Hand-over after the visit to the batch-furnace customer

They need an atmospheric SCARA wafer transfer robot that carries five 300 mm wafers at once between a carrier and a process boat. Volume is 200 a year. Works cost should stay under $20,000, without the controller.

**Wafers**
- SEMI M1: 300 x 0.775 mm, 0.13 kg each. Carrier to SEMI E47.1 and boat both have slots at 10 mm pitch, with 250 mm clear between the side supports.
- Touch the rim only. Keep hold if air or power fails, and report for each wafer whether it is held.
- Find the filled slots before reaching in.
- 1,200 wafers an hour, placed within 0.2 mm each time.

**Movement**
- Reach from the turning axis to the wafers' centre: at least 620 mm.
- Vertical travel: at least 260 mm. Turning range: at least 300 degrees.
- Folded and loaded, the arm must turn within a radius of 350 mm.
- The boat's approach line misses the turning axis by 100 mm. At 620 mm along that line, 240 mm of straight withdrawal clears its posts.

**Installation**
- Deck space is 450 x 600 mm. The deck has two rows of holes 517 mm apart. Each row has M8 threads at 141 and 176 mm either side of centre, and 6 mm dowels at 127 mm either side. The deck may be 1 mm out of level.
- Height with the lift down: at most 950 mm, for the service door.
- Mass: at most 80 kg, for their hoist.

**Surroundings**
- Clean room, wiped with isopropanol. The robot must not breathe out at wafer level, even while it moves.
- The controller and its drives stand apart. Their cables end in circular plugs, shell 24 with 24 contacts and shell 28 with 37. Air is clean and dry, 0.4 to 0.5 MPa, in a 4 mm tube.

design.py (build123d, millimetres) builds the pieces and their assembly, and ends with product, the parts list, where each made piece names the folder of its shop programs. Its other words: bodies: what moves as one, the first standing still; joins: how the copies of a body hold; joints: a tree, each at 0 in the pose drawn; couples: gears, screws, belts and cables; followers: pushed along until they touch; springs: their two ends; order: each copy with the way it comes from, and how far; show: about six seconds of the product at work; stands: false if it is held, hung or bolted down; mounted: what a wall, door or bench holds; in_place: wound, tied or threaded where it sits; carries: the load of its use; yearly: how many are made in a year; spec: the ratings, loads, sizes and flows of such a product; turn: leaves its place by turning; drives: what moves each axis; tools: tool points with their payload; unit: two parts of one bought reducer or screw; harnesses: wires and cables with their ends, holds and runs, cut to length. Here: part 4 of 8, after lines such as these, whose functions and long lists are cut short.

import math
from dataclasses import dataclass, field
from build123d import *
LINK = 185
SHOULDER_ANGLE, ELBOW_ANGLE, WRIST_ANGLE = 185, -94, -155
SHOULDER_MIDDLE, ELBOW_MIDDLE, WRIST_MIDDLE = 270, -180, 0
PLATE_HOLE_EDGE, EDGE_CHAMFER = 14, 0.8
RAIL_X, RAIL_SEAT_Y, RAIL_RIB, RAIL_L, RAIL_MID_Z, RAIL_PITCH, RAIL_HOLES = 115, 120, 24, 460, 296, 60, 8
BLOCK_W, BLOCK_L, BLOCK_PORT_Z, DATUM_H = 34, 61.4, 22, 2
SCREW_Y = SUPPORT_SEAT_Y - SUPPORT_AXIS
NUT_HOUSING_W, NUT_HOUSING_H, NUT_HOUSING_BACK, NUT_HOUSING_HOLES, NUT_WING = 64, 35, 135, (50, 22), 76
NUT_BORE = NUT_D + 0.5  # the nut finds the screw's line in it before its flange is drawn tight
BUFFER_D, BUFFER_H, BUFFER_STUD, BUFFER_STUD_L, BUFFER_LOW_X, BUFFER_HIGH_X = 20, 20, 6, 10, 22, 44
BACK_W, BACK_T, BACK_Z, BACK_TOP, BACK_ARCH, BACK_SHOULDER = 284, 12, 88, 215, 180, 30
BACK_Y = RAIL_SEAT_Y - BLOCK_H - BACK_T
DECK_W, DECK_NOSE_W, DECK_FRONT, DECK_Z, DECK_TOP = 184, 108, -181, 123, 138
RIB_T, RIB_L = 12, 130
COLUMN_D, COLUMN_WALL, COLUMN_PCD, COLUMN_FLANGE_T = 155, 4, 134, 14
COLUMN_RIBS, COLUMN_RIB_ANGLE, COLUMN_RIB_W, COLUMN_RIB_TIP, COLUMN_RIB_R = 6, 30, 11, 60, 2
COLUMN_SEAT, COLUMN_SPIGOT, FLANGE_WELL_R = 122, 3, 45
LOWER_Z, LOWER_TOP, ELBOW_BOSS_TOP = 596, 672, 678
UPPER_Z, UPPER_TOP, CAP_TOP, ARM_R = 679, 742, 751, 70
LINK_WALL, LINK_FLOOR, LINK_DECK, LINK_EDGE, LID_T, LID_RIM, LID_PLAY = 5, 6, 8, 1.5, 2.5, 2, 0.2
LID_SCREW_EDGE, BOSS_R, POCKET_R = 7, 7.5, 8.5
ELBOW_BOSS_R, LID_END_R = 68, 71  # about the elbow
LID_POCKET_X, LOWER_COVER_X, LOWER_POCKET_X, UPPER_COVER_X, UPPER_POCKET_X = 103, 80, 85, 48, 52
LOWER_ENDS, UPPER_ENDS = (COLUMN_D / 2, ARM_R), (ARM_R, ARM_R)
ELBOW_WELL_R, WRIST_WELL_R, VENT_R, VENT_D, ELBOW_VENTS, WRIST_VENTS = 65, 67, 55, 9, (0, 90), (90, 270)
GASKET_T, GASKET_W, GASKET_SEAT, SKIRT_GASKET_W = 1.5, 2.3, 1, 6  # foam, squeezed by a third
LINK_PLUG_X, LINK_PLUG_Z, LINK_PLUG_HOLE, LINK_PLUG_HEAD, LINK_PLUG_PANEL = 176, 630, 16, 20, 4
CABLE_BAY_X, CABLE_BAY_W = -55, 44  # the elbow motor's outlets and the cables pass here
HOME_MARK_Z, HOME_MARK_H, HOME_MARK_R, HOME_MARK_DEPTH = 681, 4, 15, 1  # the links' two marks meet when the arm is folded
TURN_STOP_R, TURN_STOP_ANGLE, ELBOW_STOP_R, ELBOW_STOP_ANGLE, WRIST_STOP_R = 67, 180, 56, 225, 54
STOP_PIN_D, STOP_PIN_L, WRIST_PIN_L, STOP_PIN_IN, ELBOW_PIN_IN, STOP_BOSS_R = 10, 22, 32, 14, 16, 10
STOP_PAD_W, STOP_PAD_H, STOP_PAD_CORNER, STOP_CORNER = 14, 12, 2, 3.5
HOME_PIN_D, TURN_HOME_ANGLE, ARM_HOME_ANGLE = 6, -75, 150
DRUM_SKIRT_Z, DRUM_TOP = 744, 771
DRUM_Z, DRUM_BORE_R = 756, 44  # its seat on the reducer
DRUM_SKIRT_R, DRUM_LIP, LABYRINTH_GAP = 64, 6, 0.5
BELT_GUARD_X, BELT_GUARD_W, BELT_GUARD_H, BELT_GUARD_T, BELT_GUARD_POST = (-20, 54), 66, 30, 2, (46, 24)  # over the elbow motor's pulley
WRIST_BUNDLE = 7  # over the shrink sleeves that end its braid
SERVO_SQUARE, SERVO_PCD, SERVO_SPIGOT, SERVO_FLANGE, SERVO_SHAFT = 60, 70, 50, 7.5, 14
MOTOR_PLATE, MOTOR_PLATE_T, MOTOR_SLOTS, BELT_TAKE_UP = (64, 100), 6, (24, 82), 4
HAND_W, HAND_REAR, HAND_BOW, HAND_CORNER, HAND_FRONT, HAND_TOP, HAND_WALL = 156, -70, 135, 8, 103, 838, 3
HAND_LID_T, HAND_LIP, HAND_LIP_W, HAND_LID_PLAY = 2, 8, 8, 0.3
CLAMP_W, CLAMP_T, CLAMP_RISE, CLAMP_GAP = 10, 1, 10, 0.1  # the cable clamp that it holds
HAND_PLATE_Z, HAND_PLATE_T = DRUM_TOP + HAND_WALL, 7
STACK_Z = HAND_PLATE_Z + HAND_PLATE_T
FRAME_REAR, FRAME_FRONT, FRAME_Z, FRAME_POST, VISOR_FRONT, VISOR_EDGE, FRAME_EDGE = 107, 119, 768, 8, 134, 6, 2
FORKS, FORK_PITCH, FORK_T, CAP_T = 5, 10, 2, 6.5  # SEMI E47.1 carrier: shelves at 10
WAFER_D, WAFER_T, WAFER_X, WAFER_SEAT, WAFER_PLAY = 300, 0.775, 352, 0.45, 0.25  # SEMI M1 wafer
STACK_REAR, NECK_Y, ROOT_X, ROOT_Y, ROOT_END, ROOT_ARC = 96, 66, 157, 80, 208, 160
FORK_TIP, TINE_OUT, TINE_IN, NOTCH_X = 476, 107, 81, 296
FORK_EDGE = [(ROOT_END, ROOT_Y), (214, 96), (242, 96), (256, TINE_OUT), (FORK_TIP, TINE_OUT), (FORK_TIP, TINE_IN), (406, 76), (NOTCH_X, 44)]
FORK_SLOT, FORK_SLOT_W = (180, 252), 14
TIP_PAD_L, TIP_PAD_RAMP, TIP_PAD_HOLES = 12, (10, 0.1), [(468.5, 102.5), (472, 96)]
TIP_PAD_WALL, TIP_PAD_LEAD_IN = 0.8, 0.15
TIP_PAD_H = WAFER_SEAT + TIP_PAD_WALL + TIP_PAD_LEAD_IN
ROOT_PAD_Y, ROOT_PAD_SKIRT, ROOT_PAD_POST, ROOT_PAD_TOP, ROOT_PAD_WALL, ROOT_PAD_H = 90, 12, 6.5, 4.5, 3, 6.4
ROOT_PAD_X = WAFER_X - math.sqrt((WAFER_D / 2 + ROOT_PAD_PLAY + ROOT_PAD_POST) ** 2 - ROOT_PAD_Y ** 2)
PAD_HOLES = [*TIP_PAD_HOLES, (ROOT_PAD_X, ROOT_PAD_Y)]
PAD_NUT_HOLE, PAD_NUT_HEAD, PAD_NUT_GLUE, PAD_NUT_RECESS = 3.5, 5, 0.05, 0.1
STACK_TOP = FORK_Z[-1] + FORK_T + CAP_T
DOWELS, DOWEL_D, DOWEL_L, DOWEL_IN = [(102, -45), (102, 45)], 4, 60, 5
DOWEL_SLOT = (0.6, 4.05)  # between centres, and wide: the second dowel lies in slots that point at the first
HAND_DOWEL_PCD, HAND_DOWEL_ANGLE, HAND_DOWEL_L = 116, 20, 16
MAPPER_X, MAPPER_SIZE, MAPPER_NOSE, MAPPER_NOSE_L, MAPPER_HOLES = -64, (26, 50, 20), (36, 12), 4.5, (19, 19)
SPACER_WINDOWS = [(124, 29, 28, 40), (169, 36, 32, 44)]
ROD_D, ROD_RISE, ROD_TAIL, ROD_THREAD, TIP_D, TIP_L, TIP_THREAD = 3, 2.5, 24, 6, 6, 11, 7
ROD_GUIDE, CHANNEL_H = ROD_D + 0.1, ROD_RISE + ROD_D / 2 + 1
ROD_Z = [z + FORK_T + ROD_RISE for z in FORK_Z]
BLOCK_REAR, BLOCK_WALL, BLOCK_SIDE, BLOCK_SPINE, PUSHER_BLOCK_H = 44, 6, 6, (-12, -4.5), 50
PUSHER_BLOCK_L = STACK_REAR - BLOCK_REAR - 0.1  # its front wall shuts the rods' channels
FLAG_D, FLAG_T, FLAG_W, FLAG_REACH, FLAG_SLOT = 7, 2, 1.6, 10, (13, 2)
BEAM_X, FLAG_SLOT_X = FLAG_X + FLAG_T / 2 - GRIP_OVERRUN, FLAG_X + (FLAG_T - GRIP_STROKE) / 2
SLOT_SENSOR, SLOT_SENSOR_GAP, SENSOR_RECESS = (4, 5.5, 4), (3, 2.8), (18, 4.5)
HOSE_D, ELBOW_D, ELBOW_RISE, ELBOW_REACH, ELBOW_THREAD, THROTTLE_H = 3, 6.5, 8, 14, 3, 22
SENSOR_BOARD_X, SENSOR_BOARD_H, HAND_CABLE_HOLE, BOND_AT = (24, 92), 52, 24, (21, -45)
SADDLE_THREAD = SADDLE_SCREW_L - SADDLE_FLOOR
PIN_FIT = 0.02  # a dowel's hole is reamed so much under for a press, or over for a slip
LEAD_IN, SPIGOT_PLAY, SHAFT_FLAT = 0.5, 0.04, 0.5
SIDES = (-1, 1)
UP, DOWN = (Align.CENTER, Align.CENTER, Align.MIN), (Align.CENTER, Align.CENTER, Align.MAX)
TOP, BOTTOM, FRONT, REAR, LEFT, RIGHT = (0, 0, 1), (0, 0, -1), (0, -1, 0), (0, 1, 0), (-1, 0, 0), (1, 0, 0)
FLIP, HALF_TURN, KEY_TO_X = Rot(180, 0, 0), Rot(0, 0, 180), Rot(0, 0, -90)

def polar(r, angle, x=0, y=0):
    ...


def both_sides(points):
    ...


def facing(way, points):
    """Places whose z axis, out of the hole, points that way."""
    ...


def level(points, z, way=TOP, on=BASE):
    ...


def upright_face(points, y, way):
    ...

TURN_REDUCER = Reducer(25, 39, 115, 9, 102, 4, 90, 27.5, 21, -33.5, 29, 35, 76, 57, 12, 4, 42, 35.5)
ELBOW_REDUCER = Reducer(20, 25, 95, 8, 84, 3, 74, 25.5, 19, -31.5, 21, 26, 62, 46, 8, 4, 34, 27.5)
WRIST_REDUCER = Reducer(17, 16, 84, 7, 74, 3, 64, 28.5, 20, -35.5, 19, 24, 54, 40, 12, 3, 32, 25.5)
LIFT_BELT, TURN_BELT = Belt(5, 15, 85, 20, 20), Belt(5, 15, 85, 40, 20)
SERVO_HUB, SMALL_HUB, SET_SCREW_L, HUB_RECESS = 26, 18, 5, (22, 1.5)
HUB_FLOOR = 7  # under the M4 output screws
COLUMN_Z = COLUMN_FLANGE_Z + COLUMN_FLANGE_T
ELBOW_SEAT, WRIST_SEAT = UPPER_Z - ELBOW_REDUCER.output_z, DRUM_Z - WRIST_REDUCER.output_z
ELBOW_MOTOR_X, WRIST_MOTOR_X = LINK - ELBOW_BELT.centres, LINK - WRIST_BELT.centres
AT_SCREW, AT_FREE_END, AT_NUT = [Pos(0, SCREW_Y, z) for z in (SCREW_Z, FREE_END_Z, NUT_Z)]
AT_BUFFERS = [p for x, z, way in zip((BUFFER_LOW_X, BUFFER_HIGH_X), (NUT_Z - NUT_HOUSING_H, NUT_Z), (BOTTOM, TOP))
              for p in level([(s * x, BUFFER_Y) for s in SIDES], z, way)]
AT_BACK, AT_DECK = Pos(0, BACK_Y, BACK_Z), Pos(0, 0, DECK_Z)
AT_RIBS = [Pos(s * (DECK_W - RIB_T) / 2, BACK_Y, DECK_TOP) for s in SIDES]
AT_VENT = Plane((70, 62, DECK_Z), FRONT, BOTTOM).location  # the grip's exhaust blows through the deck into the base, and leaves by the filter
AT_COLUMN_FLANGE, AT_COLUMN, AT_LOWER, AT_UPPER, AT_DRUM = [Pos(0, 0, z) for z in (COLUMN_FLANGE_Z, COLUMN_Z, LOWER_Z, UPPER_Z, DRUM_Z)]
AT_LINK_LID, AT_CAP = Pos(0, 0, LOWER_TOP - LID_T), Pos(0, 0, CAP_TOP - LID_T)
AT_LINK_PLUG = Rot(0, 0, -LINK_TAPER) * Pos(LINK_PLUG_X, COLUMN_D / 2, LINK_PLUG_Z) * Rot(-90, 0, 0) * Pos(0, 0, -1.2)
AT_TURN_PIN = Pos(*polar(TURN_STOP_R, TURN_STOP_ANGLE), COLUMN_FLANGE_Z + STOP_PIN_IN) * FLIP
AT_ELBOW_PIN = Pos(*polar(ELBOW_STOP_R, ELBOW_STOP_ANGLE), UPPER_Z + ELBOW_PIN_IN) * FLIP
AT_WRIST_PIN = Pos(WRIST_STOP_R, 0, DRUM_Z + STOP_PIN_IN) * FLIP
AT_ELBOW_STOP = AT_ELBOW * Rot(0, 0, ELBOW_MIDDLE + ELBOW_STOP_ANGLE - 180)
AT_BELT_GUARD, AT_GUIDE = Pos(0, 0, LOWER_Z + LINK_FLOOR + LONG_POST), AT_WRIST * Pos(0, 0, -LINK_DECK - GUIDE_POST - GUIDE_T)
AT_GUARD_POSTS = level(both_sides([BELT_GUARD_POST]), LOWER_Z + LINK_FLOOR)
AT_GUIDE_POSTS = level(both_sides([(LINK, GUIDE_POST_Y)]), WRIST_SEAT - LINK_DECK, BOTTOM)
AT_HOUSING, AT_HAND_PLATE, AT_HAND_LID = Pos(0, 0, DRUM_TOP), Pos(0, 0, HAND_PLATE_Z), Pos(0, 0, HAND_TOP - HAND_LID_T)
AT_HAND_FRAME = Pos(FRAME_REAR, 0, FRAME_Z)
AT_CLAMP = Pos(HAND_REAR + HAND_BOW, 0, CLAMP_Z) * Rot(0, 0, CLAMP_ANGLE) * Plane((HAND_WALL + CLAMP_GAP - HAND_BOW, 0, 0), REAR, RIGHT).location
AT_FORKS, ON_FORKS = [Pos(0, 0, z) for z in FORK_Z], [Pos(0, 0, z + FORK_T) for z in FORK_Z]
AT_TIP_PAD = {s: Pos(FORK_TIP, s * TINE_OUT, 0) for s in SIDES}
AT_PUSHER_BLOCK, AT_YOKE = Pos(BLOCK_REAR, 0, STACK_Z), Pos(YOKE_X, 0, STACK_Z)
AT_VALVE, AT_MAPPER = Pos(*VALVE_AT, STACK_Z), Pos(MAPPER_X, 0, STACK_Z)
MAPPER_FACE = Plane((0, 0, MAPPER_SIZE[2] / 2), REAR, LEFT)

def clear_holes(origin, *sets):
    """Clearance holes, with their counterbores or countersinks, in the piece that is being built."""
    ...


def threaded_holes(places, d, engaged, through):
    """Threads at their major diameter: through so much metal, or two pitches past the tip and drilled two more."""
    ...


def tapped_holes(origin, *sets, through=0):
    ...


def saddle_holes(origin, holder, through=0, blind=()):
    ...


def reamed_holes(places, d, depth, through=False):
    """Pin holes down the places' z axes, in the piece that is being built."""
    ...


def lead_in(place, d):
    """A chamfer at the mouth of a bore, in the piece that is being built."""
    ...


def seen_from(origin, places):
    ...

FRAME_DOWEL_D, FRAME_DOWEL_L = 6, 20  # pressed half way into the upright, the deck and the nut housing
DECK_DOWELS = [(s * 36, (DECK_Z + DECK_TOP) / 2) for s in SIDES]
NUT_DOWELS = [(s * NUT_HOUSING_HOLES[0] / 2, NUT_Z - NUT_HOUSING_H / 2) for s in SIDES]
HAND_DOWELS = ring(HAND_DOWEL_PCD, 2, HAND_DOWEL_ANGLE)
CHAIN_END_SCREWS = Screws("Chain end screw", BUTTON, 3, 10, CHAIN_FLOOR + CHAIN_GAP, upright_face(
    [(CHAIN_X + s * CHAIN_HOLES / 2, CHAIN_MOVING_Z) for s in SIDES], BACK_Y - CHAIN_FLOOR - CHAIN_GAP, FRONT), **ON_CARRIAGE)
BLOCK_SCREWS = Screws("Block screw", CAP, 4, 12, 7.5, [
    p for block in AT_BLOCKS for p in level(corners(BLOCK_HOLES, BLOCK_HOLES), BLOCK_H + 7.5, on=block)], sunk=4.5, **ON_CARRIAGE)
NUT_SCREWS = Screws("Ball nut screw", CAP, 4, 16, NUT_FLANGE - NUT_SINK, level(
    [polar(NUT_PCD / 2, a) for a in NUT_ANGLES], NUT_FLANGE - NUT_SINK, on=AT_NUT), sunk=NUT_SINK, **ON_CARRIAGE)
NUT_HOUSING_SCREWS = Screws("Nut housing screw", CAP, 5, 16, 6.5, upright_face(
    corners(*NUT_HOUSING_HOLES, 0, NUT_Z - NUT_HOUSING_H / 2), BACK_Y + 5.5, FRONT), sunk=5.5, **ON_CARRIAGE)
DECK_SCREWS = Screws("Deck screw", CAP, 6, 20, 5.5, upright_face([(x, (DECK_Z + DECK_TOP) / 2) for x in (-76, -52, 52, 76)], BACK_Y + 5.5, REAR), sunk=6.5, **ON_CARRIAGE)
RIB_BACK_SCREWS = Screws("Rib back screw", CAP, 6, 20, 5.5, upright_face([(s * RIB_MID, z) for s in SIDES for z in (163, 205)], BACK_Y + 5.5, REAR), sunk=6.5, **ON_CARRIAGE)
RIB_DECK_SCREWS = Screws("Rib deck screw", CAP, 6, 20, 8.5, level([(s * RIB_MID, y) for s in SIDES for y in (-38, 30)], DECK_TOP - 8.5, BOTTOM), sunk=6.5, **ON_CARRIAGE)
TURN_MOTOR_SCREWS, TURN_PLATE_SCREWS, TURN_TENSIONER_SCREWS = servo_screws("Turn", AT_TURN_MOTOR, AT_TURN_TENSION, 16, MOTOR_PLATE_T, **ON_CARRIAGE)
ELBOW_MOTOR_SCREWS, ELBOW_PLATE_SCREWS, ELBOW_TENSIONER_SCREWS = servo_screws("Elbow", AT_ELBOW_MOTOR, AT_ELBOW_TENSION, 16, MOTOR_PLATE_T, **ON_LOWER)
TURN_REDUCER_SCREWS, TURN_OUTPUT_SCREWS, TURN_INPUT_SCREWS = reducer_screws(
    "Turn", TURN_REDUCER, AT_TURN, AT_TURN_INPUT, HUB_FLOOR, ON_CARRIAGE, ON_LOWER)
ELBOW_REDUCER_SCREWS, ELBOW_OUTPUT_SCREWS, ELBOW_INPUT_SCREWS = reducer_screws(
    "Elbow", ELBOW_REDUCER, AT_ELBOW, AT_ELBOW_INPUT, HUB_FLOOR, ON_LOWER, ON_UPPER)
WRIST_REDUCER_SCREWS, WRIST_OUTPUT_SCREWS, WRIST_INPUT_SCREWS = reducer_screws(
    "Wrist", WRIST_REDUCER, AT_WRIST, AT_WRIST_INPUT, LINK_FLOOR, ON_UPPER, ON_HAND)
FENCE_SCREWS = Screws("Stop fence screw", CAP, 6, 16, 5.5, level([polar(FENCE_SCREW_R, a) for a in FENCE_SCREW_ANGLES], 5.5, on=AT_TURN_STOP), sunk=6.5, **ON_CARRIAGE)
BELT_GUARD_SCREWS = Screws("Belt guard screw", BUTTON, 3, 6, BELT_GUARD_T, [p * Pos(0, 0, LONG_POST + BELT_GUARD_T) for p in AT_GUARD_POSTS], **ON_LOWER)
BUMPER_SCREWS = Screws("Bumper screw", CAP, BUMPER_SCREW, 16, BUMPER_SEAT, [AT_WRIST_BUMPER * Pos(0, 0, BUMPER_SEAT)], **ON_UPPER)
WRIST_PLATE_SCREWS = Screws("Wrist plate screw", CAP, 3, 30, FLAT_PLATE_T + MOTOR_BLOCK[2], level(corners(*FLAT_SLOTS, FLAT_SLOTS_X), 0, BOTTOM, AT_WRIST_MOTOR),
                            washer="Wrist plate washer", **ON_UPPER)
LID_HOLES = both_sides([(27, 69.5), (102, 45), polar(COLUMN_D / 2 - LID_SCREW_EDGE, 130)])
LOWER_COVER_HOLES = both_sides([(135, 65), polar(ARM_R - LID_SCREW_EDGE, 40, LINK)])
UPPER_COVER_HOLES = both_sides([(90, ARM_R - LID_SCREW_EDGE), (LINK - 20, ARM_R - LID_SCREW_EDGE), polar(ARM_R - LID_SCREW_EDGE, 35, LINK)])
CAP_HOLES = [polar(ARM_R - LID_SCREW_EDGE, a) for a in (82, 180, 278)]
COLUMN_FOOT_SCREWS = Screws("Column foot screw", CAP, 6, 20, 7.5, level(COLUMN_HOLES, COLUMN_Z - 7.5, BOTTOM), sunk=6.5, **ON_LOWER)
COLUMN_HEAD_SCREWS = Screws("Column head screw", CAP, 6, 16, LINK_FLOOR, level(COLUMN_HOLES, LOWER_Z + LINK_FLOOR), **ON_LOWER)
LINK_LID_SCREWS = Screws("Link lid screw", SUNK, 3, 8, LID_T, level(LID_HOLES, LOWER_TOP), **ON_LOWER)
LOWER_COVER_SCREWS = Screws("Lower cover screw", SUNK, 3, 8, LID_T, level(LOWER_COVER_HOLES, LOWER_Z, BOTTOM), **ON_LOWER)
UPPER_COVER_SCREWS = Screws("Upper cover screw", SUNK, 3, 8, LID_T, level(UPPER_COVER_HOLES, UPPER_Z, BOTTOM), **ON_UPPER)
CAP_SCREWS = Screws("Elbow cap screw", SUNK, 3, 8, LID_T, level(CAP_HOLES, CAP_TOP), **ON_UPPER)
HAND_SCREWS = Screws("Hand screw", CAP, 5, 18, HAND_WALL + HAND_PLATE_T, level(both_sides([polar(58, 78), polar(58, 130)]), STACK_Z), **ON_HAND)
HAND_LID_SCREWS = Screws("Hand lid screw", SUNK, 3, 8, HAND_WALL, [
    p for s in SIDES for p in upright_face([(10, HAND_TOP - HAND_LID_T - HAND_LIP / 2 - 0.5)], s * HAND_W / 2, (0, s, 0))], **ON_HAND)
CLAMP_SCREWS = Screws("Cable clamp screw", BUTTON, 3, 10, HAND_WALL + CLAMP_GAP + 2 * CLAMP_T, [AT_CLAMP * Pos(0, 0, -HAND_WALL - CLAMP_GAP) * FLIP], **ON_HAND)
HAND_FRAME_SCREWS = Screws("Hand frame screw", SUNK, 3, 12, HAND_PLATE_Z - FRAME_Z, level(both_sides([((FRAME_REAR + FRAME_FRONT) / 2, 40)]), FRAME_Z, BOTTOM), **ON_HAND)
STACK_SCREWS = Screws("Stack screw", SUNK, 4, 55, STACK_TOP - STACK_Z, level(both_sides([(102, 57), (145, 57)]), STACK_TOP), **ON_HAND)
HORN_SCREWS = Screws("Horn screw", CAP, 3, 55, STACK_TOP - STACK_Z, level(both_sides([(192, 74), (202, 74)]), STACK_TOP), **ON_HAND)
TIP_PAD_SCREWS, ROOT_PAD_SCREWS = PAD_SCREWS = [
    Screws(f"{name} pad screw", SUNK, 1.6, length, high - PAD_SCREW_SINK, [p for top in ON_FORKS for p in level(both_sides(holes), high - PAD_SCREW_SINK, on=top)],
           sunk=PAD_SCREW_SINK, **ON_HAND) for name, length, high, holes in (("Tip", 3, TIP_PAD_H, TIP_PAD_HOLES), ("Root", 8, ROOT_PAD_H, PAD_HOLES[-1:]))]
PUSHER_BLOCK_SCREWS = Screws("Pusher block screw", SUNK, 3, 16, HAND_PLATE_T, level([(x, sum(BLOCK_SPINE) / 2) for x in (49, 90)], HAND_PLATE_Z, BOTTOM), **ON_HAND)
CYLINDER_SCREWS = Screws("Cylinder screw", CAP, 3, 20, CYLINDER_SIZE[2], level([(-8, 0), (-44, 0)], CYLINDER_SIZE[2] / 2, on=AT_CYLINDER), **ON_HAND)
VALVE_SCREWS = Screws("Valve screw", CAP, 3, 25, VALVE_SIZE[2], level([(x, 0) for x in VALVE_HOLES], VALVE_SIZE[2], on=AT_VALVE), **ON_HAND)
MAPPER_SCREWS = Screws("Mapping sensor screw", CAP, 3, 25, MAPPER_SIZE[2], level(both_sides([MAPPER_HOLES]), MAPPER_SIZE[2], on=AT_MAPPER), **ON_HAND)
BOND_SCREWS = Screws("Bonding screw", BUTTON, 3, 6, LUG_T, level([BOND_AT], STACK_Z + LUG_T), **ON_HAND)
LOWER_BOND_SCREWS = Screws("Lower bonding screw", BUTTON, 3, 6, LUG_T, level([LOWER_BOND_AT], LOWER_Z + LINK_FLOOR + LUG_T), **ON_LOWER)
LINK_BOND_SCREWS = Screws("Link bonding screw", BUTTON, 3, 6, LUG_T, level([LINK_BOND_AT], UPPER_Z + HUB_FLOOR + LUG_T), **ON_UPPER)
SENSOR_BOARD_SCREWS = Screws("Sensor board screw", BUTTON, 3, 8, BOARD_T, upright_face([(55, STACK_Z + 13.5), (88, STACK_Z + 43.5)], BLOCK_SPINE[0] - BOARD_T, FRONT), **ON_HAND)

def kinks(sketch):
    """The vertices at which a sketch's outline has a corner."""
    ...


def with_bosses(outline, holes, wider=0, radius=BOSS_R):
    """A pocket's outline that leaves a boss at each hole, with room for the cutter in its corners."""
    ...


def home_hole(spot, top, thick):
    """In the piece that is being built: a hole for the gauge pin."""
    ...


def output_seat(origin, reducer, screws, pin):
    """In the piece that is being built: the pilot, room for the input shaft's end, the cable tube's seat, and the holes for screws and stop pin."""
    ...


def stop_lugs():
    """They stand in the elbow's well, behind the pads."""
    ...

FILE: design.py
# ---------------------------------------------------------------- Carriage
def make_carriage_back():
    with BuildPart() as back:
        with BuildSketch(Plane.XZ) as face:
            Rectangle(BACK_W, BACK_TOP - BACK_Z, align=(Align.CENTER, Align.MIN))
            fillet(face.vertices().group_by(Axis.Y)[-1], BACK_SHOULDER)  # clears the lifting block
            fillet(face.vertices().group_by(Axis.Y)[0], 5)
            RectangleRounded(BACK_ARCH, 2 * (DECK_Z - BACK_Z - 2), 12, mode=Mode.SUBTRACT)  # comes down over the cables
        extrude(amount=-BACK_T - DATUM_H)
        with Locations((-RAIL_X - BLOCK_W / 2, BACK_T, 0)):  # leaves a shoulder for the left rail's blocks
            Box(BACK_W, DATUM_H, BACK_TOP - BACK_Z, align=Align.MIN, mode=Mode.SUBTRACT)
        clear_holes(AT_BACK, BLOCK_SCREWS, NUT_HOUSING_SCREWS, DECK_SCREWS, RIB_BACK_SCREWS)
        reamed_holes(seen_from(AT_BACK, upright_face(DECK_DOWELS + NUT_DOWELS, BACK_Y, FRONT)), FRAME_DOWEL_D + PIN_FIT, BACK_T, through=True)
        tapped_holes(AT_BACK, CHAIN_END_SCREWS, through=BACK_T)
        saddle_holes(AT_BACK, "Carriage back")
    return back.part


def make_nut_housing():
    front, back = BACK_Y + BACK_T - SCREW_Y, NUT_HOUSING_BACK - SCREW_Y
    with BuildPart() as housing:
        with BuildSketch() as plan:  # its wings carry the upper buffers, and the long one passes the limit sensors
            w, short, wing = NUT_HOUSING_W / 2, BUFFER_HIGH_X + BUFFER_D / 2, back - BUFFER_D
            Polygon((-w, front), (w, front), (w, wing), (NUT_WING, wing), (NUT_WING, back), (-short, back), (-short, wing), (-w, wing), align=None)
            fillet([plan.vertices().sort_by_distance((s * w, wing, 0))[0] for s in SIDES], POCKET_R)
            Circle(NUT_BORE / 2, mode=Mode.SUBTRACT)
        extrude(amount=-NUT_HOUSING_H)
        lead_in((0, 0, 0), NUT_BORE)
        tapped_holes(AT_NUT, NUT_SCREWS, NUT_HOUSING_SCREWS)
        threaded_holes(seen_from(AT_NUT, AT_BUFFERS), BUFFER_STUD, BUFFER_STUD_L, through=0)
        reamed_holes(seen_from(AT_NUT, upright_face(NUT_DOWELS, BACK_Y + BACK_T, FRONT)), FRAME_DOWEL_D - PIN_FIT, FRAME_DOWEL_L / 2)
    return housing.part


def motor_window():
    with BuildSketch() as window:
        RectangleRounded(SERVO_SQUARE + BELT_TAKE_UP + 4, SERVO_SQUARE + 4, 6)
    return window.sketch


def make_carriage_deck():
    thick = DECK_TOP - DECK_Z
    with BuildPart() as deck:
        with BuildSketch() as plan:
            side = [(DECK_NOSE_W / 2, DECK_FRONT), (DECK_NOSE_W / 2, -100), (DECK_W / 2, BACK_Y - RIB_L - 6), (DECK_W / 2, BACK_Y)]
            Polygon(*side, *[(-x, y) for x, y in reversed(side)], align=None)
            fillet(plan.vertices().filter_by_position(Axis.Y, DECK_FRONT, 0), 12)
            Circle(TURN_REDUCER.body_d / 2, mode=Mode.SUBTRACT)
            with Locations(Pos(0, -TURN_BELT.centres) * Rot(0, 0, 90)):
                add(motor_window(), mode=Mode.SUBTRACT)
            with PolarLocations(COLUMN_PCD / 2, COLUMN_RIBS, SHOULDER_ANGLE + COLUMN_RIB_ANGLE):  # the column's screws pass through
                Circle(6, mode=Mode.SUBTRACT)
        extrude(amount=thick)
        lead_in((0, 0, thick), TURN_REDUCER.body_d)
        reamed_holes(seen_from(AT_DECK, upright_face(DECK_DOWELS, BACK_Y, REAR)), FRAME_DOWEL_D - PIN_FIT, FRAME_DOWEL_L / 2)
        home_hole(polar(TURN_STOP_R, SHOULDER_MIDDLE + TURN_HOME_ANGLE), thick, thick)
        clear_holes(AT_DECK, RIB_DECK_SCREWS)
        tapped_holes(AT_DECK, DECK_SCREWS, TURN_REDUCER_SCREWS, TURN_TENSIONER_SCREWS)
        tapped_holes(AT_DECK, TURN_PLATE_SCREWS, FENCE_SCREWS, through=thick)
        threaded_holes(seen_from(AT_DECK, [AT_VENT]), 5, ELBOW_THREAD, through=thick)
        saddle_holes(AT_DECK, "Carriage deck")
    return deck.part


def make_carriage_rib():
    with BuildPart() as rib:
        with BuildSketch(Plane.YZ):
            Polygon((-RIB_L, 0), (0, 0), (0, BACK_TOP - DECK_TOP), (-24, BACK_TOP - DECK_TOP), (-RIB_L, 20), align=None)
        extrude(amount=RIB_T / 2, both=True)
        tapped_holes(AT_RIBS[0], RIB_BACK_SCREWS, RIB_DECK_SCREWS)
    return rib.part


# ---------------------------------------------------------------- Column and links
def column_spigot():
    with BuildPart() as spigot:
        Cylinder((COLUMN_SEAT - SPIGOT_PLAY) / 2, COLUMN_SPIGOT, align=UP)
        chamfer(spigot.edges().sort_by(Axis.Z)[-1], LEAD_IN)
    return spigot.part


def make_column_flange():
    with BuildPart() as flange:
        Cylinder(COLUMN_D / 2, COLUMN_FLANGE_T, align=UP)
        with Locations((0, 0, COLUMN_FLANGE_T)):
            add(column_spigot())
        with Locations((0, 0, HUB_FLOOR)):
            Cylinder(FLANGE_WELL_R, COLUMN_FLANGE_T, align=UP, mode=Mode.SUBTRACT)
        output_seat(AT_COLUMN_FLANGE, TURN_REDUCER, TURN_OUTPUT_SCREWS, AT_TURN_PIN)
        home_hole(polar(TURN_STOP_R, TURN_HOME_ANGLE), COLUMN_FLANGE_T, COLUMN_FLANGE_T)
        clear_holes(AT_COLUMN_FLANGE, COLUMN_FOOT_SCREWS)
    return flange.part


def column_hollow():
    """The inside of the extruded tube: its ribs take the screws and centre the spigots."""
    with BuildSketch() as hollow:
        Circle(COLUMN_D / 2 - COLUMN_WALL)
        with PolarLocations(COLUMN_RIB_TIP, COLUMN_RIBS, COLUMN_RIB_ANGLE):
            Rectangle(COLUMN_D / 2, COLUMN_RIB_W, align=(Align.MIN, Align.CENTER), mode=Mode.SUBTRACT)
        fillet(kinks(hollow), COLUMN_RIB_R)
    return hollow.sketch


def make_column():
    length = LOWER_Z - COLUMN_Z
    with BuildPart() as column:
        Cylinder(COLUMN_D / 2, length, align=UP)
        extrude(column_hollow(), amount=length, mode=Mode.SUBTRACT)
        for end in (FLIP, Pos(0, 0, length)):
            with Locations(end):
                Hole(COLUMN_SEAT / 2, COLUMN_SPIGOT + 1)
            lead_in(end, COLUMN_SEAT)
        tapped_holes(AT_COLUMN, COLUMN_FOOT_SCREWS, COLUMN_HEAD_SCREWS)
    return column.part


def link_plan(r1, r2, inset, start=None, clear_of=None, stop=None):
    """A link's outline so far in; from x = start on, up to x = stop, or only outside a radius about its far joint."""
    lean = 90 - math.degrees(math.asin((r1 - r2) / LINK))
    a, b = polar(r1 - inset, lean), polar(r2 - inset, lean, LINK)
    with BuildSketch() as plan:
        with BuildLine():
            Line(a, b)
            mirror(about=Plane.XZ)
            ThreePointArc(a, (inset - r1, 0), (a[0], -a[1]))
            ThreePointArc(b, (LINK + r2 - inset, 0), (b[0], -b[1]))
        make_face()
        for x, side in ((start, Align.MAX), (stop, Align.MIN)):
            if x:
                with Locations((x, 0)):
                    Rectangle(2 * LINK, 2 * LINK, align=(side, Align.CENTER), mode=Mode.SUBTRACT)
        if clear_of:
            with Locations((LINK, 0)):
                Circle(clear_of, mode=Mode.SUBTRACT)
    return plan.sketch


def lid_plan(r1, r2, play, start=None, clear_of=None):
    """A lid's rebate, or with play the lid."""
    with BuildSketch() as plan:
        add(link_plan(r1, r2, LID_RIM + play, start and start + play, clear_of and clear_of + play))
        fillet(kinks(plan), 4 - play)
    return plan.sketch


def elbow_motor_room(wider=0):
    return with_bosses(link_plan(*LOWER_ENDS, LINK_WALL - wider, stop=LID_POCKET_X + wider), LID_HOLES, wider)


def elbow_belt_room(wider=0):
    return with_bosses(link_plan(*LOWER_ENDS, LINK_WALL - wider, start=LOWER_POCKET_X - wider), LOWER_COVER_HOLES, wider)


def wrist_motor_room(wider=0):
    with BuildSketch() as well:
        Circle(ARM_R - LINK_WALL + wider)
    return with_bosses(well.sketch, CAP_HOLES, wider)


def wrist_belt_room(wider=0):
    return with_bosses(link_plan(*UPPER_ENDS, LINK_WALL - wider, start=UPPER_POCKET_X - wider), UPPER_COVER_HOLES, wider)

def covered_room(room, rebate, mouth, floor):
    """In the link that is being built: a lid's rebate, its gasket's seat, and the room behind them. The screws' bosses stop the lid."""
    for outline, depth in ((rebate, LID_T), (room(GASKET_W + LID_PLAY), LID_T + GASKET_SEAT), (room(), floor - mouth)):
        extrude(Pos(0, 0, mouth) * outline, amount=math.copysign(depth, floor - mouth), dir=TOP, mode=Mode.SUBTRACT)


def make_gasket(room):
    with BuildPart() as gasket:
        with BuildSketch():
            add(room(GASKET_W))
            add(room(), mode=Mode.SUBTRACT)
        extrude(amount=GASKET_T)
    return gasket.part


def make_link_lid_gasket():
    return make_gasket(elbow_motor_room)


def make_lower_cover_gasket():
    return make_gasket(elbow_belt_room)


def make_elbow_cap_gasket():
    return make_gasket(wrist_motor_room)


def make_upper_cover_gasket():
    return make_gasket(wrist_belt_room)


def reducer_well(reducer, radius, mouth, seat, vents):
    """In the link that is being built: the reducer's seat, and vents through which air is drawn in at the joint's gap."""
    with Locations((LINK, 0, mouth)):
        CounterBoreHole(reducer.body_d / 2, radius, mouth - seat)
    lead_in((LINK, 0, seat), reducer.body_d)
    with Locations(*level([polar(VENT_R, angle, LINK) for angle in vents], seat)):
        Hole(VENT_D / 2, LINK_DECK)


def make_lower_link():
    ends, high, boss, seat = LOWER_ENDS, LOWER_TOP - LOWER_Z, ELBOW_BOSS_TOP - LOWER_Z, ELBOW_SEAT - LOWER_Z
    with BuildPart() as link:
        extrude(link_plan(*ends, 0), amount=high)
        fillet(link.edges().group_by(Axis.Z)[-1], LINK_EDGE)
        with Locations((LINK, 0, boss)):
            Cylinder(ELBOW_BOSS_R, boss - high, align=DOWN)
            with Locations((ELBOW_BOSS_R + HOME_MARK_R - HOME_MARK_DEPTH, 0)):  # the elbow's zero mark
                Cylinder(HOME_MARK_R, HOME_MARK_H, align=DOWN, mode=Mode.SUBTRACT)
        with Locations(FLIP):
            add(column_spigot())
        covered_room(elbow_motor_room, lid_plan(*ends, 0, clear_of=LID_END_R), high, LINK_FLOOR)
        covered_room(elbow_belt_room, lid_plan(*ends, 0, start=LOWER_COVER_X), 0, seat - LINK_DECK)  # from below
        reducer_well(ELBOW_REDUCER, ELBOW_WELL_R, boss, seat, ELBOW_VENTS)
        extrude(AT_LOWER.inverse() * AT_ELBOW_STOP * stop_lugs(), amount=STOP_PAD_H)
        home_hole(polar(ELBOW_STOP_R, ELBOW_MIDDLE + ARM_HOME_ANGLE, LINK), seat, LINK_DECK)
        with BuildSketch():  # for the elbow motor and the cables
            with Locations((ELBOW_MOTOR_X, 0)):
                add(motor_window())
            with Locations((CABLE_BAY_X, 0)):
                RectangleRounded(-CABLE_BAY_X, CABLE_BAY_W, 11, align=(Align.MIN, Align.CENTER))
        extrude(amount=LINK_FLOOR, both=True, mode=Mode.SUBTRACT)
        with Locations(AT_LOWER.inverse() * AT_LINK_PLUG):  # the belt is checked through here
            Cylinder(LINK_PLUG_HEAD / 2 + 0.5, LINK_WALL, align=UP, mode=Mode.SUBTRACT)
            Cylinder(LINK_PLUG_HOLE / 2, 2 * LINK_WALL, align=DOWN, mode=Mode.SUBTRACT)
        clear_holes(AT_LOWER, COLUMN_HEAD_SCREWS)
        tapped_holes(AT_LOWER, LINK_LID_SCREWS, LOWER_COVER_SCREWS)
        tapped_holes(AT_LOWER, LOWER_BOND_SCREWS, through=LINK_FLOOR)
        tapped_holes(AT_LOWER, ELBOW_PLATE_SCREWS, ELBOW_TENSIONER_SCREWS, through=LINK_FLOOR + COLUMN_SPIGOT)
        tapped_holes(AT_LOWER, ELBOW_REDUCER_SCREWS, through=LINK_DECK)
        threaded_holes(seen_from(AT_LOWER, AT_GUARD_POSTS), 3, SADDLE_THREAD, through=LINK_FLOOR + COLUMN_SPIGOT)
        saddle_holes(AT_LOWER, "Lower link", through=LINK_FLOOR + COLUMN_SPIGOT)
    return link.part


def make_belt_guard():
    """It keeps the shoulder's plugs and leads off the elbow motor's pulley and belt."""
    with BuildPart() as guard:
        with BuildSketch(Plane.YZ.offset(BELT_GUARD_X[0])):
            with Locations((0, BELT_GUARD_T)):
                RectangleRounded(BELT_GUARD_W, BELT_GUARD_W, 2 * BELT_GUARD_T, align=(Align.CENTER, Align.MAX))
                Rectangle(BELT_GUARD_W, BELT_GUARD_H, align=(Align.CENTER, Align.MAX), mode=Mode.INTERSECT)
            RectangleRounded(BELT_GUARD_W - 2 * BELT_GUARD_T, BELT_GUARD_W, BELT_GUARD_T, align=(Align.CENTER, Align.MAX), mode=Mode.SUBTRACT)
        extrude(amount=BELT_GUARD_X[1] - BELT_GUARD_X[0])
        clear_holes(AT_BELT_GUARD, BELT_GUARD_SCREWS)
        saddle_holes(AT_BELT_GUARD, "Belt guard", through=BELT_GUARD_T)
    return guard.part


def make_lid(outline, origin, screws):
    with BuildPart() as lid:
        extrude(outline, amount=LID_T)
        clear_holes(origin, screws)
    return lid.part


def make_link_lid():
    return make_lid(lid_plan(*LOWER_ENDS, LID_PLAY, clear_of=LID_END_R), AT_LINK_LID, LINK_LID_SCREWS)


def make_lower_link_cover():
    return make_lid(lid_plan(*LOWER_ENDS, LID_PLAY, start=LOWER_COVER_X), AT_LOWER, LOWER_COVER_SCREWS)


def make_upper_link_cover():
    return make_lid(lid_plan(*UPPER_ENDS, LID_PLAY, start=UPPER_COVER_X), AT_UPPER, UPPER_COVER_SCREWS)


def cap_plan(play):
    with BuildSketch() as plan:
        Circle(ARM_R - LID_RIM - play)
    return plan.sketch


def make_elbow_cap():
    return make_lid(cap_plan(LID_PLAY), AT_CAP, CAP_SCREWS)


def make_upper_link():
    ends, high, boss, seat = UPPER_ENDS, UPPER_TOP - UPPER_Z, CAP_TOP - UPPER_Z, WRIST_SEAT - UPPER_Z
    with BuildPart() as link:
        extrude(link_plan(*ends, 0), amount=high)
        with Locations((0, 0, high)):
            Cylinder(ARM_R, boss - high, align=UP)
        fillet(link.edges().group_by(Axis.Z)[-1], LINK_EDGE)
        covered_room(wrist_motor_room, cap_plan(0), boss, ELBOW_PIN_IN)
        round_the_pin = with_bosses(wrist_motor_room(), [polar(ELBOW_STOP_R, ELBOW_STOP_ANGLE)], radius=STOP_BOSS_R)
        extrude(Pos(0, 0, HUB_FLOOR) * round_the_pin, amount=ELBOW_PIN_IN - HUB_FLOOR, dir=TOP, mode=Mode.SUBTRACT)
        with Locations((WRIST_MOTOR_X, 0, HUB_FLOOR)):  # under the wrist motor's pulley
            Cylinder(HUB_RECESS[0] / 2, HUB_RECESS[1], align=DOWN, mode=Mode.SUBTRACT)
        covered_room(wrist_belt_room, lid_plan(*ends, 0, start=UPPER_COVER_X), 0, seat - LINK_DECK)  # from below
        reducer_well(WRIST_REDUCER, WRIST_WELL_R, high, seat, WRIST_VENTS)
        with Locations((HOME_MARK_DEPTH - HOME_MARK_R - ARM_R, 0, HOME_MARK_Z - UPPER_Z)):  # the elbow's zero mark
            Cylinder(HOME_MARK_R, HOME_MARK_H, align=UP, mode=Mode.SUBTRACT)
        output_seat(AT_UPPER, ELBOW_REDUCER, ELBOW_OUTPUT_SCREWS, AT_ELBOW_PIN)
        home_hole(polar(ELBOW_STOP_R, ARM_HOME_ANGLE), HUB_FLOOR, HUB_FLOOR)
        home_hole(polar(WRIST_STOP_R, WRIST_MIDDLE + ARM_HOME_ANGLE, LINK), seat, LINK_DECK)
        tapped_holes(AT_UPPER, CAP_SCREWS, UPPER_COVER_SCREWS)
        tapped_holes(AT_UPPER, WRIST_REDUCER_SCREWS, BUMPER_SCREWS, through=LINK_DECK)
        tapped_holes(AT_UPPER, LINK_BOND_SCREWS, WRIST_PLATE_SCREWS, through=HUB_FLOOR)
        threaded_holes(seen_from(AT_UPPER, AT_GUIDE_POSTS), 3, SADDLE_THREAD, through=0)
        saddle_holes(AT_UPPER, "Upper link", through=HUB_FLOOR, blind=["wrist belt"])
    return link.part


def make_wrist_drum():
    with BuildPart() as drum:
        with Locations((0, 0, DRUM_SKIRT_Z - DRUM_Z)):
            Cylinder(ARM_R, DRUM_TOP - DRUM_SKIRT_Z, align=UP)
        chamfer(drum.edges().filter_by(GeomType.CIRCLE), EDGE_CHAMFER)
        with Locations((0, 0, DRUM_SKIRT_Z - DRUM_Z)):  # its lip turns in the link's well as a labyrinth
            Cylinder(WRIST_WELL_R - LABYRINTH_GAP, DRUM_LIP, align=DOWN)
        Cylinder(DRUM_SKIRT_R, DRUM_Z - DRUM_SKIRT_Z + DRUM_LIP, align=DOWN, mode=Mode.SUBTRACT)  # its skirt covers the reducer
        with Locations((0, 0, LINK_FLOOR)):
            Cylinder(DRUM_BORE_R, DRUM_TOP - DRUM_Z, align=UP, mode=Mode.SUBTRACT)
        output_seat(AT_DRUM, WRIST_REDUCER, WRIST_OUTPUT_SCREWS, AT_WRIST_PIN)
        home_hole(polar(WRIST_STOP_R, ARM_HOME_ANGLE), DRUM_TOP - DRUM_Z, DRUM_TOP - DRUM_Z)
        tapped_holes(AT_DRUM, HAND_SCREWS, through=DRUM_TOP - DRUM_Z)
        reamed_holes(level(HAND_DOWELS, DRUM_TOP - DRUM_Z), DOWEL_D - PIN_FIT, HAND_DOWEL_L / 2)
    return drum.part


# ---------------------------------------------------------------- Hand
def hand_plan(inset, front):
    """The hand's box so far in: straight sides and a bowed back."""
    with BuildSketch() as plan:
        with Locations((HAND_REAR + HAND_BOW, 0)):
            Circle(HAND_BOW - inset)
        with Locations((front, 0)):
            Rectangle(2 * HAND_BOW, HAND_W - 2 * inset, align=(Align.MAX, Align.CENTER), mode=Mode.INTERSECT)
        fillet([v for v in kinks(plan) if v.X < 0], HAND_CORNER)
    return plan.sketch


def hand_room():
    """The inside of the hand's box. Its mouth closes in on the fork roots, so that nothing blows toward the wafers."""
    with BuildSketch() as room:
        add(hand_plan(HAND_WALL, HAND_FRONT - HAND_WALL))
        fillet(kinks(room), HAND_CORNER)
        Rectangle(FRAME_FRONT, 2 * (NECK_Y + HAND_LID_PLAY), align=(Align.MIN, Align.CENTER))
    return room.sketch


def make_hand_housing():
    high = HAND_TOP - HAND_LID_T - DRUM_TOP
    with BuildPart() as housing:
        extrude(hand_plan(0, HAND_FRONT), amount=high)
        extrude(Pos(0, 0, HAND_WALL) * hand_room(), amount=high, dir=TOP, mode=Mode.SUBTRACT)
        Hole(HAND_CABLE_HOLE / 2)
        with BuildSketch(AT_HOUSING.inverse() * AT_MAPPER * MAPPER_FACE.location):  # the mapping sensor looks out at the back
            SlotOverall(*[v + 2 * HAND_LID_PLAY for v in MAPPER_NOSE])
        extrude(amount=MAPPER_X - HAND_REAR + 1, mode=Mode.SUBTRACT)
        reamed_holes(level(HAND_DOWELS, HAND_WALL), DOWEL_D + PIN_FIT, HAND_WALL, through=True)
        clear_holes(AT_HOUSING, HAND_SCREWS, HAND_LID_SCREWS, CLAMP_SCREWS)
    return housing.part


def make_cable_clamp():  # its two tabs are drawn as one
    with BuildPart() as clamp:
        with BuildSketch(Plane.YZ):
            with Locations((-CLAMP_W / 2, 0)):
                Rectangle(CLAMP_RISE + CLAMP_W / 2, 2 * CLAMP_T, align=Align.MIN)
            with Locations((CLAMP_RISE, WRIST_BUNDLE / 2 + CLAMP_T)):
                Circle(WRIST_BUNDLE / 2 + CLAMP_T)
                Circle(WRIST_BUNDLE / 2, mode=Mode.SUBTRACT)
        extrude(amount=CLAMP_W / 2, both=True)
        clear_holes(AT_CLAMP, CLAMP_SCREWS)
    return clamp.part


def make_hand_lid():
    with BuildPart() as lid:
        extrude(hand_plan(0, FRAME_FRONT), amount=HAND_LID_T)
        with BuildSketch():  # a lip inside the housing
            add(hand_plan(HAND_WALL + 0.05, HAND_FRONT - HAND_WALL - HAND_CORNER))
            add(hand_plan(HAND_WALL + HAND_LIP_W, HAND_FRONT), mode=Mode.SUBTRACT)
        extrude(amount=-HAND_LIP)
        tapped_holes(AT_HAND_LID, HAND_LID_SCREWS, through=HAND_LIP_W)
    return lid.part


def make_hand_frame():
    high, thick, visor, opening = HAND_TOP - FRAME_Z, FRAME_FRONT - FRAME_REAR, VISOR_FRONT - FRAME_REAR, STACK_TOP + 0.5 - FRAME_Z
    with BuildPart() as frame:
        with BuildSketch(Plane.XZ) as section:  # a rebate for the lid, and a rounded visor
            Polygon((0, 0), (thick, 0), (thick, opening), (visor, opening), (visor, high), (thick + HAND_LID_PLAY, high),
                    (thick + HAND_LID_PLAY, high - HAND_LID_T), (0, high - HAND_LID_T), align=None)
            fillet(section.vertices().sort_by_distance((visor, high, 0))[0], VISOR_EDGE)
        extrude(amount=HAND_W / 2, both=True)
        with Locations(*both_sides([(thick, HAND_W / 2)])):  # the visor stands between the posts
            Box(visor, 2 * FRAME_POST, high, align=(Align.MIN, Align.CENTER, Align.MIN), mode=Mode.SUBTRACT)
        front = frame.edges().filter_by_position(Axis.X, thick - 0.01, thick + 0.01)
        fillet([front.sort_by(Axis.Z)[0], front.sort_by(Axis.Y)[0], front.sort_by(Axis.Y)[-1]], FRAME_EDGE)
        with BuildSketch(Plane.YZ):  # two tongues meet the housing's mouth, and leave the stack's rear screws free
            with Locations(*[(s * (HAND_W - FRAME_POST - HAND_WALL) / 2, HAND_PLATE_Z - FRAME_Z) for s in SIDES]):
                Rectangle(FRAME_POST - HAND_WALL, HAND_TOP - HAND_LID_T - HAND_PLATE_Z, align=(Align.CENTER, Align.MIN))
        extrude(amount=HAND_FRONT - FRAME_REAR + HAND_LID_PLAY)
        with BuildSketch(Plane.YZ):
            with Locations((0, HAND_PLATE_Z - FRAME_Z)):
                RectangleRounded(HAND_W - 2 * FRAME_POST, STACK_TOP + 0.5 - HAND_PLATE_Z, 3.5, align=(Align.CENTER, Align.MIN))
        extrude(amount=thick, both=True, mode=Mode.SUBTRACT)
        clear_holes(AT_HAND_FRAME, HAND_FRAME_SCREWS)
    return frame.part


def mirrored(side):
    """A closed outline from its +y half, given from the rear forward."""
    return [(x, -y) for x, y in side] + side[::-1]


ROOT_EDGE = [(STACK_REAR, NECK_Y), (ROOT_X - 10, NECK_Y), (ROOT_X, ROOT_Y)]


def root_plan():
    """The fork roots: a neck, and two horns round the wafer's rim."""
    with BuildSketch() as plan:
        Polygon(*mirrored(ROOT_EDGE + [(ROOT_END, ROOT_Y)]), align=None)
        fillet(plan.vertices().filter_by_position(Axis.X, ROOT_X - 10, ROOT_X), 4)
        with Locations((WAFER_X, 0)):
            Circle(ROOT_ARC, mode=Mode.SUBTRACT)
        with Locations((sum(FORK_SLOT) / 2, 0)):
            SlotOverall(FORK_SLOT[1] - FORK_SLOT[0], FORK_SLOT_W, mode=Mode.SUBTRACT)
    return plan.sketch


def make_hand_plate():
    with BuildPart() as plate:
        with BuildSketch() as plan:
            add(root_plan())
            add(hand_plan(HAND_W / 2 - NECK_Y, STACK_REAR))
            Circle(NECK_Y - 1)
            fillet([v for v in kinks(plan) if v.X < 0], POCKET_R)
            Circle(HAND_CABLE_HOLE / 2, mode=Mode.SUBTRACT)
        extrude(amount=HAND_PLATE_T)
        reamed_holes(level(HAND_DOWELS, HAND_PLATE_T), DOWEL_D + PIN_FIT, HAND_PLATE_T, through=True)
        reamed_holes(level(DOWELS, HAND_PLATE_T), DOWEL_D + PIN_FIT, DOWEL_IN)
        clear_holes(AT_HAND_PLATE, HAND_SCREWS, PUSHER_BLOCK_SCREWS)
        tapped_holes(AT_HAND_PLATE, STACK_SCREWS, HORN_SCREWS, HAND_FRAME_SCREWS, CYLINDER_SCREWS, VALVE_SCREWS, MAPPER_SCREWS, BOND_SCREWS, through=HAND_PLATE_T)
        saddle_holes(AT_HAND_PLATE, "Hand plate", through=HAND_PLATE_T)
    return plate.part


def dowel_holes():
    with BuildSketch() as holes:
        with Locations(DOWELS[0]):
            Circle((DOWEL_D + PIN_FIT) / 2)
        with Locations(DOWELS[1]):
            SlotCenterToCenter(*DOWEL_SLOT, rotation=90)
    return holes.sketch


def make_root_piece(thick, origin, windows):
    with BuildPart() as piece:
        with BuildSketch():
            add(root_plan())
            add(dowel_holes(), mode=Mode.SUBTRACT)
            for x, y, length, width in windows:  # to save weight
                with Locations((x, -y), (x, y)):
                    RectangleRounded(length, width, 6, mode=Mode.SUBTRACT)
        extrude(amount=thick)
        Box(2 * ROOT_END, ROD_D + 2, CHANNEL_H, align=UP, mode=Mode.SUBTRACT)  # the pusher's channel
        clear_holes(origin, STACK_SCREWS, HORN_SCREWS)
    return piece.part


def make_fork_spacer():
    return make_root_piece(FORK_PITCH - FORK_T, ON_FORKS[0], SPACER_WINDOWS)


def make_fork_cap():
    return make_root_piece(CAP_T, ON_FORKS[-1], [])


def fork_plan():
    with BuildSketch() as plan:
        Polygon(*mirrored(ROOT_EDGE + FORK_EDGE), align=None)
        fillet(plan.vertices().filter_by_position(Axis.X, NOTCH_X, NOTCH_X), 16)
        fillet([v for v in kinks(plan) if v.X > STACK_REAR], 4)
        with Locations((sum(FORK_SLOT) / 2, 0)):
            SlotOverall(FORK_SLOT[1] - FORK_SLOT[0], FORK_SLOT_W, mode=Mode.SUBTRACT)
    return plan.sketch


def make_fork():  # its edges are honed by hand, and drawn sharp
    with BuildPart() as fork:
        extrude(fork_plan(), amount=FORK_T)
        extrude(dowel_holes(), amount=FORK_T, mode=Mode.SUBTRACT)
        with Locations(*level(both_sides(PAD_HOLES), 0, BOTTOM)):  # for the pad nuts
            CounterSinkHole(PAD_NUT_HOLE / 2, PAD_NUT_HEAD / 2, counter_sink_angle=90)
        clear_holes(AT_FORKS[0], STACK_SCREWS, HORN_SCREWS)
    return fork.part


def make_pad_nut():
    """Alumina takes no thread: this nut is bonded into a fork's countersink, just inside both faces."""
    head, shank, top = PAD_NUT_HEAD / 2, (PAD_NUT_HOLE - PAD_NUT_GLUE) / 2, FORK_T - PAD_NUT_RECESS
    rim = 3 * PAD_NUT_RECESS
    with BuildPart() as nut:
        with BuildSketch(Plane.XZ):
            Polygon((0, PAD_NUT_RECESS), (head - rim, PAD_NUT_RECESS), (head - rim, rim), (shank, head - shank), (shank, top), (0, top), align=None)
        revolve(axis=Axis.Z)
        Hole(TIP_PAD_SCREWS.d / 2)
    return nut.part


def make_left_tip_pad():
    wall, width = WAFER_D / 2 + WAFER_PLAY, TINE_OUT - TINE_IN
    with BuildPart() as pad:
        with BuildSketch() as plan:
            Rectangle(TIP_PAD_L, width, align=Align.MAX)
            fillet(plan.vertices().group_by(Axis.X)[-1], 4)
        extrude(amount=TIP_PAD_H)
        with Locations((WAFER_X - FORK_TIP, -TINE_OUT, WAFER_SEAT)):  # ramp, wall and lead-in for the rim of a 300 mm wafer, SEMI M1
            Cone(wall - TIP_PAD_RAMP[0], wall, TIP_PAD_RAMP[1], align=DOWN, mode=Mode.SUBTRACT)
            Cylinder(wall, TIP_PAD_WALL, align=UP, mode=Mode.SUBTRACT)
            with Locations((0, 0, TIP_PAD_WALL)):
                Cone(wall, wall + TIP_PAD_LEAD_IN, TIP_PAD_LEAD_IN, align=UP, mode=Mode.SUBTRACT)
        clear_holes(ON_FORKS[0] * AT_TIP_PAD[1], TIP_PAD_SCREWS)
    return pad.part


def make_right_tip_pad():
    with BuildPart() as pad:
        add(make_left_tip_pad())
        mirror(about=Plane.XZ, mode=Mode.REPLACE)
    return pad.part


def make_root_pad():
    post, skirt = ROOT_PAD_POST, ROOT_PAD_SKIRT
    with BuildPart() as pad:
        with BuildSketch(Plane.XZ):  # the wafer's rim lies on the skirt; the cone leads it there
            Polygon((0, 0), (skirt, 0), (skirt, WAFER_SEAT - 0.05), (post, WAFER_SEAT + 0.1), (post, ROOT_PAD_WALL),
                    (ROOT_PAD_TOP, ROOT_PAD_H), (0, ROOT_PAD_H), align=None)
        revolve(axis=Axis.Z)
        clear_holes(ON_FORKS[0] * Pos(ROOT_PAD_X, ROOT_PAD_Y, 0), ROOT_PAD_SCREWS)
    return pad.part


def make_mapping_sensor():
    """With the hand's back to a carrier, the lift runs its beam past the wafers' rims to find the filled slots."""
    with BuildPart() as sensor:
        Box(*MAPPER_SIZE, align=(Align.MIN, Align.CENTER, Align.MIN))
        fillet(sensor.edges().filter_by(Axis.Z), 2)
        with BuildSketch(MAPPER_FACE):
            SlotOverall(*MAPPER_NOSE)
        extrude(amount=MAPPER_NOSE_L)
        with Locations(MAPPER_FACE.offset(MAPPER_NOSE_L)):  # the laser between two receivers
            with GridLocations((MAPPER_NOSE[0] - MAPPER_NOSE[1]) / 2, 1, 3, 1):
                Hole(4, 1)
        clear_holes(AT_MAPPER, MAPPER_SCREWS)
    return sensor.part


# ---------------------------------------------------------------- Grip
def make_pusher_block():
    with BuildPart() as block:
        with BuildSketch():
            with Locations((0, BLOCK_SPINE[0])):
                Rectangle(PUSHER_BLOCK_L, BLOCK_SIDE - BLOCK_SPINE[0], align=Align.MIN)
            with Locations((BLOCK_WALL, BLOCK_SPINE[1])):
                Rectangle(PUSHER_BLOCK_L - 2 * BLOCK_WALL, BLOCK_SIDE - BLOCK_SPINE[1], align=Align.MIN, mode=Mode.SUBTRACT)
        extrude(amount=PUSHER_BLOCK_H)
        with Locations(*facing((-1, 0, 0), [(0, 0, z - STACK_Z) for z in ROD_Z])):
            Hole(ROD_GUIDE / 2)
        with Locations((FLAG_SLOT_X - BLOCK_REAR, BLOCK_SPINE[0])):  # room for the slot sensors
            Box(*SENSOR_RECESS, PUSHER_BLOCK_H, align=(Align.CENTER, Align.MIN, Align.MIN), mode=Mode.SUBTRACT)
        with BuildSketch(Plane.XZ):  # these slots lead the flags through the sensors' gaps
            with Locations(*[(FLAG_SLOT_X - BLOCK_REAR, z - STACK_Z) for z in ROD_Z]):
                SlotCenterToCenter(*FLAG_SLOT)
        extrude(amount=-BLOCK_SPINE[0], mode=Mode.SUBTRACT)
        tapped_holes(AT_PUSHER_BLOCK, PUSHER_BLOCK_SCREWS)
        tapped_holes(AT_PUSHER_BLOCK, SENSOR_BOARD_SCREWS, through=BLOCK_SPINE[1] - BLOCK_SPINE[0])
    return block.part
